We need a push-to-connect tee for 12 mm plastic air tube. Machine builders and a few labs keep asking for a way to split compressed-air, nitrogen and vacuum lines behind their panels without tools: push in three tubes, give each a tug, and walk away. Any tube must also come out again by hand once the line is vented. All three ports are alike, two in line and one square to them. It hangs in its tubes, so it needs no mounting.

The tube is nylon or polyurethane, 12.0 mm outside within 0.1, with a 9 or 10 mm bore, and the ports should suit ISO 14743. Nothing in the flow path should be narrower than 9 mm. It works at 20 bar and down to near full vacuum, from -20 to +80 °C, and gets wiped with water or ethanol. With nylon tube, each port must hold a total pull of 340 N, the push of the pressure included, and come out of it undamaged. At three times working pressure it mustn't burst or let go of the tube, though it may be scrap afterwards. People fit these at arm's length, so aim for under 60 N to push a tube in and under 50 N to release it.

The space behind the panels is tight: 25 mm thick at most, and no port more than 35 mm from the centre. Keep it under 100 g, because the tubes carry it. We expect to sell 100,000 a year and I want a factory cost of about 2.50 euros, packed. How it's made and who makes it is up to you.

# The design

**What each port has to hold**

- Pressure pushes a tube out with 2 MPa × π/4 × 12² = 226 N. I design for a 340 N pull, 1.5 times that. At 60 bar the push is 679 N.
- The seal sits in a 16 mm bore, so whatever closes the port takes the pressure on that whole area: 402 N at 20 bar and 1,206 N at 60 bar. With a 340 N pull on the tube at 20 bar it takes 340 + 176 = 516 N.
- The grip must open past 12.1 mm to release the largest tube, and bite the smallest at 11.9 mm.

**Decisions, from the tube outward**

1. **Three identical ports, stacked along the tube.** From the centre outward come the tube stop at 10.5 mm, lip seal, support ring, toothed washer, sleeve and release collar, whose face is at 30.5 mm. The seal lies inboard of the teeth, so the bitten part of the tube is outside the sealed length. Every bore is wider than the one behind it, so all pieces go in from the mouth and one set-up cuts all the seats of a port.

2. **A toothed washer grips the tube.** A split collet in a taper would also fit within 25 and 35 mm. But its jaws need metal teeth to bite nylon, which means loading inserts into 300,000 mouldings a year, and the part the user presses would also carry the load. A washer is one stamping and keeps the two jobs apart.

3. **The teeth are steep.** Twelve teeth lean 55° out of the washer's plane, with an 11.4 mm opening. Their tips lie 2 mm below the rim, so opening to 12.3 mm takes a swing of about 12°. At 30° the same opening would take about 19°, and the rim would twist that much more. The strip is 0.25 mm stainless 301, rolled to 1,400 MPa. The links between the teeth are 0.85 mm wide; they carry the bite in tension and bend as the teeth swing.

4. **The washer is also the return spring.** The free teeth push the collar back, which saves three springs per tee. The price is a loose collar while a tube is fitted.

5. **A lip seal, not an O-ring.** An O-ring is the cheaper buy, but in the 2 mm gap between tube and bore its whole section would be squeezed, and that friction counts against the 60 N push-in limit. Lips bend instead. They are 0.3 mm tight on the tube and 0.2 mm tight in the bore per side, which is meant to seal vacuum. The groove between them faces the pressure, which spreads them harder.

6. **The seal's thrust helps the grip.** The acetal support ring takes 2 MPa × π/4 × (16² − 12²) = 176 N from the seal and presses the washer's rim toward the sleeve. A fitted tube tilts the rim; this thrust flattens it and drives the teeth inward. Inside, the ring is a 30° cone that gathers a skewed tube and leaves the teeth room to swing.

7. **The collar never carries a pulled tube.** The washer can lift 0.2 mm before its bends lie against the sleeve. The collar can float 0.3 mm outward, so its nose stays unloaded. Inward it travels 0.7 mm, until a shoulder lands on the sleeve and protects the teeth. The nose is a closed ring, so it lifts all the teeth alike.

8. **The mouth is crimped over the sleeve.** A screwed sleeve of M20 with 1.5 mm of wall would be 23 mm across and would fit, but it adds six threads per tee and three tightening operations. The cost aim speaks against it. Instead the mouth is turned to 19.2 mm and closed to 18.1 mm at its edge, over a 19.1 mm flange.

9. **A forged brass body.** Milling it from a block of 49 × 35 × 21.5 mm takes 310 g of brass for a part of about 70 g, and buying that metal could use up most of 2.50 euros before any chips are sold back. A moulded nylon body is light and cheap, but its mouth can't be crimped; a welded or snapped ring would have to carry 402 N for years at up to 80 °C, and I don't trust it not to creep. Forging brass CW617N gives a sound body with a lip that can be bent.

10. **Waisted necks.** The sockets are 21.5 mm across and the necks 17.5 mm. Left straight, the run alone would gain 122 mm² × 23 mm = 2.8 cm³, less what the branch already fills. That is about 20 g, and the tee would pass 100 g.

**Making six kinds of piece**

- **Body:** hot forged, parted in the plane of the three axes, with rounded shoulders and trimmed flats 0.1 mm deep along the parting. It is blasted, each port is turned with three tools, and it gets 5 µm of nickel.
- **Sleeve:** turned from C360 bar in one set-up, inner end out, then barrel-plated. Its inner ramps are 20°, which a boring bar can follow.
- **Grip washer:** progressive die. The teeth are bent toward the punches, so the sharp burr side of the hole becomes the biting edge. It is not tumbled, which would blunt it.
- **Support ring:** moulded in acetal with a straight pull and no undercut. The gate sits on a small flat, so its stub stays off the body's bore.
- **Release collar:** moulded in acetal. Two slides form the barrel behind the barb.
- **Lip seal:** compression moulded in nitrile, parted at the lip ends so that no flash lies on the sealing crests.

At 300,000 port pieces of each kind a year, the moulds and the die are worth their price. Apart from grease, nothing is bought as a catalogue part.

**Filling a port**

1. Stand the plated body with one mouth up.
2. Push in the greased seal, lips first.
3. Drop in the support ring, cone toward the mouth.
4. Drop in the washer, teeth leaning inward.
5. Drop the sleeve on to its step and crimp the mouth with a conical die.
6. Snap the collar through the sleeve. Its barb is squeezed by 0.4 mm in 14.8, or 2.7%.
7. Repeat for the other two ports, then leak-test with three pins.

**Check against the brief**

- **Tube of 11.9 to 12.1 mm:** met for entry, since the tightest guiding bore is 12.2 mm. Release of the largest tube is to be tested: the teeth should open to about 12.3 mm, which is little to spare.
- **ISO 14743:** to be tested.
- **Flow path of 9 mm or more:** met, 10 mm.
- **Thickness under 25 mm:** met, 21.5 mm.
- **Reach under 35 mm:** met, 30.8 mm with the collar fully out.
- **Mass under 100 g:** met by calculation, about 90 g. The brass is roughly 9.7 cm³ × 8.4 = 81 g, and the rest is small.
- **340 N pull, undamaged:** to be tested. I estimate that the teeth take no set up to about 550 N on stiff nylon.
- **60 bar:** to be tested. The washer sees 679 N, so its teeth will probably take a set, which the brief allows; I estimate that they give way near 1,100 N. The crimp must hold 1,206 N, against an estimated 1,600 N at least.
- **20 bar, vacuum, -20 to +80 °C:** to be tested, above all the nitrile lips in the cold. 20 bar is missed with soft polyurethane, which slips at a lower pull than nylon, and bursts at a lower pressure, and at 80 °C with nylon of 10 mm bore: at 60 bar its 1 mm wall bears 6 MPa × 10/2 = 30 MPa, more than hot nylon 12 holds. Before the tee is released, each tube must get its own working pressure for cool and for hot lines, at most 20 bar and a third of the lowest at which tests at that heat burst the tube or push it out of the port. The model doesn't have these working pressures yet. The data sheet will list them and call for a relief valve at the supply, which holds the line to the lowest among its tubes. Anything below 20 bar still falls short of the brief, so this miss stays open: the client must still be asked whether lower pressures will do for these tubes.
- **Wiping with water or ethanol:** the nickel, acetal and nitrile are chosen for it; to be tested.
- **Push-in under 60 N:** to be tested. I estimate a 45 N peak before the tube reaches its stop.
- **Release under 50 N:** to be tested. I estimate up to 25 N.
- **2.50 euros:** not costed. Forging, crimping and the washer's double duty serve it.

**Weak spots I accept**

- With a tube in, the collar is slack for about the first 0.5 mm from its outer stop.
- The teeth mark the tube, so its end should be cut off before it is used again.
- A crimped port can't be opened for repair, and an unused port needs a plug. The tee is sold for three tubes, so the user buys that: a nylon plug for 12 mm push-in ports, rated for the line, with a stem of at least 20 mm to reach the stop.
- Acetal and nitrile rule out the autoclave, and plated brass rules out bleach.

design.py (build123d, millimetres) builds the pieces and their assembly, and ends with product, the parts list, where each made piece names the folder of its shop programs. Its other words: bodies: what moves as one, the first standing still; joins: how the copies of a body hold; joints: a tree, each at 0 in the pose drawn; flexible: thin and springy; stops: copies that meet at the end of a range; order: each copy with the way it comes from, and how far; show: about six seconds of the product at work; set: formed after fitting; bends: pressed aside as the other moves; yearly: how many are made in a year; spec: the ratings, loads, sizes and flows of such a product.

FILE: design.py
"""Push-to-connect equal union tee for 12 mm tube: a forged body with three like ports."""
from math import cos, hypot, pi, radians, sin, sqrt, tan

from build123d import *


def slope(angle):
    return tan(radians(angle))


def cone_at(d):
    """The station at which the sleeve's cone has this diameter."""
    return RIM_AT - (d - RIM_TOP_D) / 2 / slope(CONE_ANGLE)


def cone_r(station):
    """The radius of the sleeve's cone at this station."""
    return RIM_TOP_D / 2 + (RIM_AT - station) * slope(CONE_ANGLE)


TUBE_D = 12.0  # push-in port to ISO 14743
GUIDE_D, MOULDED_BORE = TUBE_D + 0.2, TUBE_D + 0.3  # machined and moulded bores that guide the tube
REACH = 30.5  # centre of the tee to a collar's face
BAR, PULL_OUT = 20, 340  # working pressure, of which a port bears three times; rated pull on a tube, newtons
PORTS = {port: Rot(90, angle, 0) for port, angle in (("left", -90), ("branch", 0), ("right", 90))}  # Z points out

# Body; a station (_AT) is measured along a port from the centre of the tee
HUB_D, HUB_H, HUB_EDGE_R = 18.0, 15.6, 3.0  # the underside mirrors the top
NECK_D, NECK_AT, NECK_EDGE_R = 17.5, 5.6, 2.0
SOCKET_D, SOCKET_AT, SOCKET_EDGE_R = 21.5, 13.2, 2.0
STEP_ANGLE, STEP_ROOT_R, BLEND_R = 50, 1.5, 1.0
TRIM_FLAT = 0.1  # flats along the parting, where the flash is trimmed
MOUTH_D, MOUTH_AT, LIP_CHAMFER = 18.9, 24.4, 0.3
BEVEL_L, BEVEL_ANGLE = 2.0, 30
LANDING_D, LANDING_AT = 19.2, 21.6  # the sleeve's flange lands on this 45 degree step
SEAT_D, SEAT_AT = 18.5, 17.5  # centres washer and sleeve; the support ring lies on its floor
GLAND_D, GLAND_AT = 16.0, 12.5  # seat of the seal
DEPTH = 20.0  # of the tube, from the collar's face to its stop
STOP_AT = REACH - DEPTH
PASSAGE_D = 10.0
LEAD_IN, LEAD_ANGLE = 0.3, 30  # for seal, tube and sleeve
LEAD = LEAD_IN * slope(LEAD_ANGLE)
BORES = [(GUIDE_D, STOP_AT, GLAND_AT), (GLAND_D, GLAND_AT, SEAT_AT)]
BORE_WALL = [*(p for d, floor, top in BORES for p in ((d / 2, floor), (d / 2, top - LEAD_IN), (d / 2 + LEAD, top))),
             (SEAT_D / 2, SEAT_AT), (SEAT_D / 2, LANDING_AT), (LANDING_D / 2, LANDING_AT + (LANDING_D - SEAT_D) / 2)]

# Lip seal, at its free sizes
SEAL_H, HEEL_H, HEEL_D = 2.8, 1.0, GLAND_D - 0.1
LIP_D, LIP_BORE, LIP_LEAD = GLAND_D + 0.4, TUBE_D - 0.6, 0.4
GROOVE_H, GROOVE_W, GROOVE_ROOT_W = 1.5, 0.9, 0.4
SEAL_THRUST = round(BAR / 10 * pi / 4 * (GLAND_D**2 - TUBE_D**2))  # newtons

# Support ring: under pressure the seal pushes it against the washer's rim, which rolls the teeth into the tube
RING_AT, RING_H, RING_LAND = 15.6, 4.5, 0.6
RING_D, LEDGE_BORE = SEAT_D - 0.1, 16.8  # the washer lies on the ledge between them
SPIGOT_D, RING_EDGE_R = GLAND_D - 0.1, 0.2  # its rounded edges lead it in, and clear the corner of the seat
GATE_X = RING_D / 2 - 0.25  # a flat that keeps the gate's stub off the bore

# Grip washer, of strip rolled to 1400 MPa: a tooth at each corner of a rim, whose straight links carry the bite
# in tension and bend as the teeth swing; it is also the collar's return spring
STRIP_T, WASHER_RIM, WASHER_PLAY = 0.25, 0.85, 0.2  # the rim rolls within its play
WASHER_D, WASHER_CORNER_R = SEAT_D, 2.0  # across its corners before they are rounded
TEETH, ROOT_W, TIP_W, ROOT_FILLET = 12, 1.2, 2.1, 0.6
BEND_R, TOOTH_ANGLE = 4 * STRIP_T, 55  # long, steep teeth swing little, so the rim stays elastic
BITE_D = TUBE_D - 0.6  # opening of the free teeth
WASHER_AT = RING_AT + RING_H
RIM_INNER_R = WASHER_D / 2 - WASHER_RIM / cos(pi / TEETH)
ROOT_X = RIM_INNER_R - ROOT_W / 2 * tan(pi / TEETH)  # where a tooth's flanks meet the links
BEND_X = ROOT_X - 1.1 * STRIP_T  # where its bend starts
BACK_R, TOOTH = BEND_R + STRIP_T, radians(TOOTH_ANGLE)
BLADE_X, BLADE_Z = BEND_X - BACK_R * sin(TOOTH), BACK_R * cos(TOOTH) - BEND_R  # where a blade's upper face starts
BLADE_L = (BLADE_X - BITE_D / 2) / cos(TOOTH)
BEND_L = TOOTH * (BEND_R + STRIP_T / 2)
TIP_R = BEND_X - BEND_L - BLADE_L  # the hole in the flat, whose burr side becomes the biting edges
FLANK_L = BLADE_L + 0.2  # a blade widens over this length, on into that hole

# Sleeve: its flange lies on the body's step, and the body's mouth is crimped on to its cone
RIM_TOP_D, RIM_AT, CONE_ANGLE = 16.6, 26.0, 22
SLEEVE_D, SLEEVE_FLANGE_D = SEAT_D - 0.06, LANDING_D - 0.1
SLEEVE_BORE, SLEEVE_LEAD, RAMP_ANGLE = 14.4, 0.3, 20
RECESS_D, RECESS_L, RIDGE_L = 15.2, 2.6, 0.3  # room for the collar's barb, behind the ridge
CRADLE_ANGLE = 26  # the ridge is hollowed to the teeth, and backs so much of their bends when the tube pulls
RIDGE_R, RIDGE_H = BEND_X - BACK_R * sin(radians(CRADLE_ANGLE)), BACK_R * (1 - cos(radians(CRADLE_ANGLE)))
SLEEVE_AT = WASHER_AT + STRIP_T + WASHER_PLAY
SLEEVE_L, CATCH_AT = RIM_AT - SLEEVE_AT, SLEEVE_AT + RECESS_L
SLEEVE_OUTSIDE = [(SLEEVE_D / 2 - LEAD, 0), (SLEEVE_D / 2, LEAD_IN),
                  *((d / 2, LANDING_AT + (d - SEAT_D) / 2 - SLEEVE_AT) for d in (SLEEVE_D, SLEEVE_FLANGE_D)),
                  *((d / 2, cone_at(d) - SLEEVE_AT) for d in (SLEEVE_FLANGE_D, RIM_TOP_D))]
SLEEVE_INSIDE = [(SLEEVE_BORE / 2, -RIDGE_H), (SLEEVE_BORE / 2, RIDGE_L),
                 (RECESS_D / 2, RIDGE_L + (RECESS_D - SLEEVE_BORE) / 2 / slope(RAMP_ANGLE)), (RECESS_D / 2, RECESS_L),
                 (SLEEVE_BORE / 2, RECESS_L), (SLEEVE_BORE / 2, SLEEVE_L - SLEEVE_LEAD / slope(RAMP_ANGLE)),
                 (SLEEVE_BORE / 2 + SLEEVE_LEAD, SLEEVE_L)]

# Release collar: its nose is a closed ring, which lifts all teeth alike and isn't pressed aside by them
FLANGE_D, FLANGE_T, FLANGE_EDGE_R = 19.0, 3.0, 0.5
FLANGE_FACE_D, FLANGE_BEVEL_H, MOUTH_CHAMFER = 16.4, 1.0, 0.5
BARREL_D, BARREL_FILLET, DRAFT = SLEEVE_BORE - 0.2, 0.3, 0.5
BARB_D, BARB_LAND, NOSE_D = BARREL_D + 0.6, 0.4, 13.3
SHOULDER_D, STROKE = 15.8, 0.7  # the shoulder lands on the sleeve when the teeth are just clear of the tube
FLOAT = WASHER_PLAY + 0.1  # free outward travel, so that the nose never holds the teeth off a pulled tube
NOSE_AT = WASHER_AT + BLADE_Z - (BLADE_X - NOSE_D / 2) * tan(TOOTH)  # at rest it touches the free teeth
COLLAR_L, BARB_Z = REACH - NOSE_AT, CATCH_AT - FLOAT - NOSE_AT


def corner(sketch, r, z):
    """The corner of a half section at radius r and height z."""
    return sketch.vertices().sort_by_distance((r, z, 0))[0]


def make_forging(stock=0.0, crown=0.0):
    """The solid tee, run along X and branch toward -Y; stock and crown stand on its three ends."""
    neck, socket, end = NECK_D / 2, SOCKET_D / 2, MOUTH_AT + stock
    root = SOCKET_AT - (socket - neck) / slope(STEP_ANGLE)
    with BuildPart() as arm:
        with BuildSketch(Plane.XZ) as half:
            Polygon((0, 0), (neck - NECK_AT * slope(STEP_ANGLE), 0), (neck, NECK_AT), (neck, root),
                    (socket, SOCKET_AT), (socket, end), (0, end + crown), align=None)
            fillet(corner(half, neck, NECK_AT), NECK_EDGE_R)
            fillet(corner(half, neck, root), STEP_ROOT_R)
            fillet(corner(half, socket, SOCKET_AT), SOCKET_EDGE_R)
        revolve(axis=Axis.Z)
    with BuildPart() as forging:
        with BuildSketch(Plane.XZ) as half:  # hub: a ball with two flats
            Circle(HUB_D / 2)
            Rectangle(HUB_D, HUB_H, align=(Align.MIN, Align.CENTER), mode=Mode.INTERSECT)
            fillet(half.vertices().group_by(Axis.X)[1], HUB_EDGE_R)
        revolve(axis=Axis.Z)
        with Locations(*PORTS.values()):
            add(arm.part)
        fillet(forging.edges().filter_by(lambda e: e.geom_type not in (GeomType.LINE, GeomType.CIRCLE)), BLEND_R)
        width = SOCKET_D - 2 * TRIM_FLAT
        with BuildSketch():  # outline of the trimming die
            Rectangle(2 * REACH, width)
            Rectangle(width, REACH, align=(Align.CENTER, Align.MAX))
        extrude(amount=SOCKET_D, both=True, mode=Mode.INTERSECT)
    return forging.part


def mouth(crimped):
    """Half section of a mouth, from its bore round to the foot of its bevel. It is turned open, and crimped on the sleeve."""
    root, edge, lip = cone_at(LANDING_D), MOUTH_AT - LIP_CHAMFER, MOUTH_D / 2 + LIP_CHAMFER
    bevel = [(lip + (edge - z) * slope(BEVEL_ANGLE), z) for z in (edge, root, edge - BEVEL_L)]
    points = [(LANDING_D / 2, root), (cone_r(edge), edge), (cone_r(edge), MOUTH_AT), (MOUTH_D / 2, MOUTH_AT), *bevel]
    return points if crimped else [(sqrt(r**2 + cone_r(root)**2 - cone_r(min(max(z, root), edge))**2), z) for r, z in points]


def make_body(crimped=True):
    """The forging, with stepped bores and a bevelled mouth at each port, and the passages that join them."""
    with BuildPart() as port:
        with BuildSketch(Plane.XZ):
            Polygon((0, STOP_AT), *BORE_WALL, *mouth(crimped), (SOCKET_D, REACH), (0, REACH), align=None)
        revolve(axis=Axis.Z)
    with BuildPart() as body:
        add(make_forging())
        with Locations(*PORTS.values()):
            add(port.part, mode=Mode.SUBTRACT)
        with BuildSketch(Plane.YZ):  # passage of the run
            Circle(PASSAGE_D / 2)
        extrude(amount=REACH, both=True, mode=Mode.SUBTRACT)
        with BuildSketch(Plane.XZ):  # passage of the branch
            Circle(PASSAGE_D / 2)
        extrude(amount=REACH, mode=Mode.SUBTRACT)
    return body.part


def make_sleeve():
    """Axis Z, from its inner face."""
    with BuildPart() as sleeve:
        with BuildSketch(Plane.XZ):
            with BuildLine():
                Polyline((BEND_X, 0), *SLEEVE_OUTSIDE, *reversed(SLEEVE_INSIDE), (RIDGE_R, -RIDGE_H))
                RadiusArc((RIDGE_R, -RIDGE_H), (BEND_X, 0), BACK_R)
            make_face()
        revolve(axis=Axis.Z)
    return sleeve.part


def make_grip_washer():
    """Axis Z, from the rim's inner face; the teeth lean toward -Z."""
    with BuildSketch() as plan:  # the rim, and the roots of the teeth
        RegularPolygon(WASHER_D / 2, TEETH)
        fillet(plan.vertices(), WASHER_CORNER_R)
        RegularPolygon(RIM_INNER_R, TEETH, mode=Mode.SUBTRACT)
        with PolarLocations(BEND_X - BACK_R, TEETH):
            Rectangle(WASHER_RIM + BACK_R, ROOT_W, align=(Align.MIN, Align.CENTER))
        fillet([v for v in plan.vertices() if abs(Vector(v).length - hypot(ROOT_X, ROOT_W / 2)) < 1e-3], ROOT_FILLET)
    with BuildPart() as tooth:
        with BuildSketch(Plane.YZ.offset(BEND_X)):
            Rectangle(TIP_W, STRIP_T, align=(Align.CENTER, Align.MIN))
        revolve(axis=Axis((BEND_X, 0, -BEND_R), (0, -1, 0)), revolution_arc=TOOTH_ANGLE)
        extrude(plan.sketch, amount=BEND_R, both=True, mode=Mode.INTERSECT)
        with BuildSketch(Plane(Location((BLADE_X, 0, BLADE_Z), (0, -TOOTH_ANGLE, 0)))):
            Polygon((0, -ROOT_W / 2), (0, ROOT_W / 2), (-FLANK_L, TIP_W / 2), (-FLANK_L, -TIP_W / 2), align=None)
            with Locations((-BLADE_L - TIP_R, 0)):  # biting edge, hollowed to the tube
                Circle(TIP_R, mode=Mode.SUBTRACT)
        extrude(amount=-STRIP_T)
    with BuildPart() as washer:
        with BuildSketch():  # what stays flat
            add(plan.sketch)
            with PolarLocations(BEND_X, TEETH):
                Rectangle(2 * BACK_R, TIP_W, align=(Align.MAX, Align.CENTER), mode=Mode.SUBTRACT)
        extrude(amount=STRIP_T)
        with PolarLocations(0, TEETH):
            add(tooth.part)
    return washer.part


def make_support_ring():
    """Axis Z, from the face that backs the seal; the cone gathers the tube, and gives the teeth room to swing."""
    bore, spigot, outer, shoulder, draft = MOULDED_BORE / 2, SPIGOT_D / 2, RING_D / 2, SEAT_AT - RING_AT, slope(DRAFT)
    with BuildPart() as ring:
        with BuildSketch(Plane.XZ) as half:
            Polygon((bore + RING_LAND * draft, 0), (spigot - shoulder * draft, 0), (spigot, shoulder), (outer, shoulder),
                    (outer - (RING_H - shoulder) * draft, RING_H), (LEDGE_BORE / 2, RING_H), (bore, RING_LAND), align=None)
            fillet([corner(half, *edge) for edge in ((spigot, 0), (spigot, shoulder), (outer, shoulder))], RING_EDGE_R)
        revolve(axis=Axis.Z)
        split(bisect_by=Plane((GATE_X, 0, shoulder), z_dir=(1, 0, draft)), keep=Keep.BOTTOM)
    return ring.part


def make_lip_seal():
    """Axis Z, from the ends of the lips, which face the pressure."""
    middle, waist = (LIP_D + LIP_BORE) / 4, SEAL_H - HEEL_H
    lead = LIP_LEAD * slope(LEAD_ANGLE)
    with BuildPart() as seal:
        with BuildSketch(Plane.XZ):
            Polygon((LIP_BORE / 2 + lead, 0), (LIP_D / 2 - lead, 0), (LIP_D / 2, LIP_LEAD), (HEEL_D / 2, waist),
                    (HEEL_D / 2, SEAL_H), (GUIDE_D / 2, SEAL_H), (GUIDE_D / 2, waist), (LIP_BORE / 2, LIP_LEAD), align=None)
            Polygon((middle - GROOVE_W / 2, 0), (middle + GROOVE_W / 2, 0), (middle + GROOVE_ROOT_W / 2, GROOVE_H),
                    (middle - GROOVE_ROOT_W / 2, GROOVE_H), align=None, mode=Mode.SUBTRACT)
        revolve(axis=Axis.Z)
    return seal.part


def make_release_collar():
    """Axis Z, from the nose; the thin barrel gives as its barb is pushed through the sleeve."""
    flange, barrel, barb, bore, ramp = FLANGE_D / 2, BARREL_D / 2, BARB_D / 2, MOULDED_BORE / 2, slope(RAMP_ANGLE)
    crest, shoulder, under, entry = BARB_Z - BARB_LAND, RIM_AT + STROKE - NOSE_AT, COLLAR_L - FLANGE_T, COLLAR_L - MOUTH_CHAMFER
    with BuildPart() as collar:
        with BuildSketch(Plane.XZ) as half:
            flange_edges = [(flange, under), (flange, COLLAR_L - FLANGE_BEVEL_H), (FLANGE_FACE_D / 2, COLLAR_L),
                            (bore + MOUTH_CHAMFER, COLLAR_L)]
            roots = [(barrel, shoulder), (SHOULDER_D / 2, under)]
            Polygon((bore + entry * slope(DRAFT), 0), (NOSE_D / 2, 0), (barrel, (barrel - NOSE_D / 2) / ramp),
                    (barrel, crest - (barb - barrel) / ramp), (barb, crest), (barb, BARB_Z), (barrel, BARB_Z),
                    roots[0], (SHOULDER_D / 2, shoulder), roots[1], *flange_edges, (bore, entry), align=None)
            fillet([corner(half, *edge) for edge in flange_edges], FLANGE_EDGE_R)
            fillet([corner(half, *root) for root in roots], BARREL_FILLET)
        revolve(axis=Axis.Z)
    return collar.part


CENTRE = Pos(0, 0, SOCKET_D / 2)


def in_ports(piece, station):
    return [CENTRE * port * Pos(0, 0, station) * piece for port in PORTS.values()]


def point(port, station, across=0.0):
    return list((CENTRE * PORTS[port] * Pos(0, across, station)).position)


def outward(port, way=1):
    return [round(way * v) for v in Plane(PORTS[port]).z_dir]


if __name__ == "__main__":
    assembly = Compound(children=[
        CENTRE * make_body(),  # Body-1
        *in_ports(make_lip_seal(), RING_AT - SEAL_H),  # Lip seal
        *in_ports(make_support_ring(), RING_AT),  # Support ring
        *in_ports(make_grip_washer(), WASHER_AT),  # Grip washer
        *in_ports(make_sleeve(), SLEEVE_AT),  # Sleeve
        *in_ports(make_release_collar(), NOSE_AT),  # Release collar
    ])

NUMBERED = list(enumerate(PORTS, 1))
product = {
    "name": "Push-to-connect union tee, 12 mm tube",
    "yearly": 100000,
    "pieces": {
        "Body": {"folder": "body", "material": "brass CW617N", "finish": "nickel", "set": True},
        "Lip seal": {"folder": "lip_seal", "material": "rubber NBR", "finish": "black rubber"},
        "Support ring": {"folder": "support_ring", "material": "acetal (POM)", "finish": "black plastic"},
        "Grip washer": {"folder": "grip_washer", "material": "stainless spring steel 301", "finish": "stainless steel", "flexible": True},
        "Sleeve": {"folder": "sleeve", "material": "brass C360", "finish": "nickel"},
        "Release collar": {"folder": "release_collar", "material": "acetal (POM)", "finish": "black plastic"},
    },
    "bodies": {"tee": ["Body-1"], **{f"{port} collar": [f"Release collar-{n}"] for n, port in NUMBERED}},
    # A collar is snapped through its sleeve, and stays free to slide there.
    "joins": [join for n, _ in NUMBERED
              for join in ([f"Sleeve-{n}", "Body-1", "crimp"], [f"Release collar-{n}", f"Sleeve-{n}", "snap"])],
    "joints": [{"name": f"{port} release", "type": "turn-slide", "on": "tee", "moves": f"{port} collar",
                "at": point(port, REACH), "axis": outward(port, -1), "range": {"slide": [-FLOAT, STROKE]}} for port in PORTS],
    "stops": [{"joint": f"{port} release.slide", "at": end, "between": [f"Release collar-{n}", f"Sleeve-{n}"]}
              for n, port in NUMBERED for end in (-FLOAT, STROKE)],
    "bends": [[f"Grip washer-{n}", f"Release collar-{n}"] for n, _ in NUMBERED],
    "order": [{"put": ["Body-1"]},
              *({"put": [f"{piece}-{n}"], "from": outward(port), "travel": 15} for n, port in NUMBERED
                for piece in ("Lip seal", "Support ring", "Grip washer", "Sleeve", "Release collar"))],
    "show": [{"move": {f"{port} release.slide": to}, "seconds": 1} for port in PORTS for to in (STROKE, 0)],
    "spec": {
        "size": [2 * REACH, None, SOCKET_D], "bar": BAR, "range_c": [-20, 80], "meets": ["air"],
        "wetted": ["Body-1", *(f"Lip seal-{n}" for n, _ in NUMBERED)],
        "flows": [{"of": "air", "bar": BAR, "in": point("left", STOP_AT), "out": point(port, STOP_AT), "bore": 9}
                  for port in ("branch", "right")],
        "loads": [{"in": "Body-1", "bar": BAR},
                  *({"on": f"{piece}-{n}", "newtons": newtons, "way": outward(port), "at": point(port, station)}
                    for n, port in NUMBERED for piece, newtons, station in (
                        ("Sleeve", PULL_OUT + SEAL_THRUST, SLEEVE_AT), ("Support ring", SEAL_THRUST, RING_AT),
                        ("Grip washer", PULL_OUT, WASHER_AT)))],
        "mates": [["Body-1", "ISO 14743 push-in 12"]],
        "acts": [
            {"act": "push tube in", "mate": "12 mm tube", "from": 0, "to": DEPTH, "hold": "Body-1",
             "by": ["Grip washer-2", "Lip seal-2"], "source": "estimated",
             "curve": [[0, 0], [12, 0], [12.7, 11], [13, 3], [16.2, 3], [17.3, 45], [18, 21], [19.8, 21], [DEPTH, 80]]},
            {"act": "tug tube to check the grip", "mate": "12 mm tube", "from": 0, "to": 0.5, "hold": "Body-1",
             "by": ["Grip washer-2", "Lip seal-2"], "source": "estimated", "curve": [[0, 0], [0.1, 18], [0.3, 20], [0.5, 30]]},
            # The tube holds the teeth off the nose: the collar is slack until it meets them and draws them out of their bite.
            {"act": "press release collar, tube in", "joint": "branch release.slide", "from": -FLOAT, "to": STROKE,
             "grip": "Release collar-2", "at": point("branch", REACH, (GUIDE_D + FLANGE_FACE_D) / 4 + MOUTH_CHAMFER / 2), "hold": "Body-1",
             "by": ["Grip washer-2", ["Grip washer-2", "Release collar-2"], "bite in the tube"], "source": "estimated",
             "curve": [[-FLOAT, 0.2], [0.2, 0.2], [0.35, 20], [0.45, 8], [0.65, 10], [STROKE, 25]]},
            {"act": "pull tube out, collar held down", "mate": "12 mm tube", "from": 0, "to": DEPTH, "hold": "Release collar-2",
             "by": ["Lip seal-2"], "source": "estimated", "curve": [[0, 0], [0.2, 25], [0.6, 18], [2.7, 18], [3.8, 0], [DEPTH, 0]]},
        ],
    },
}
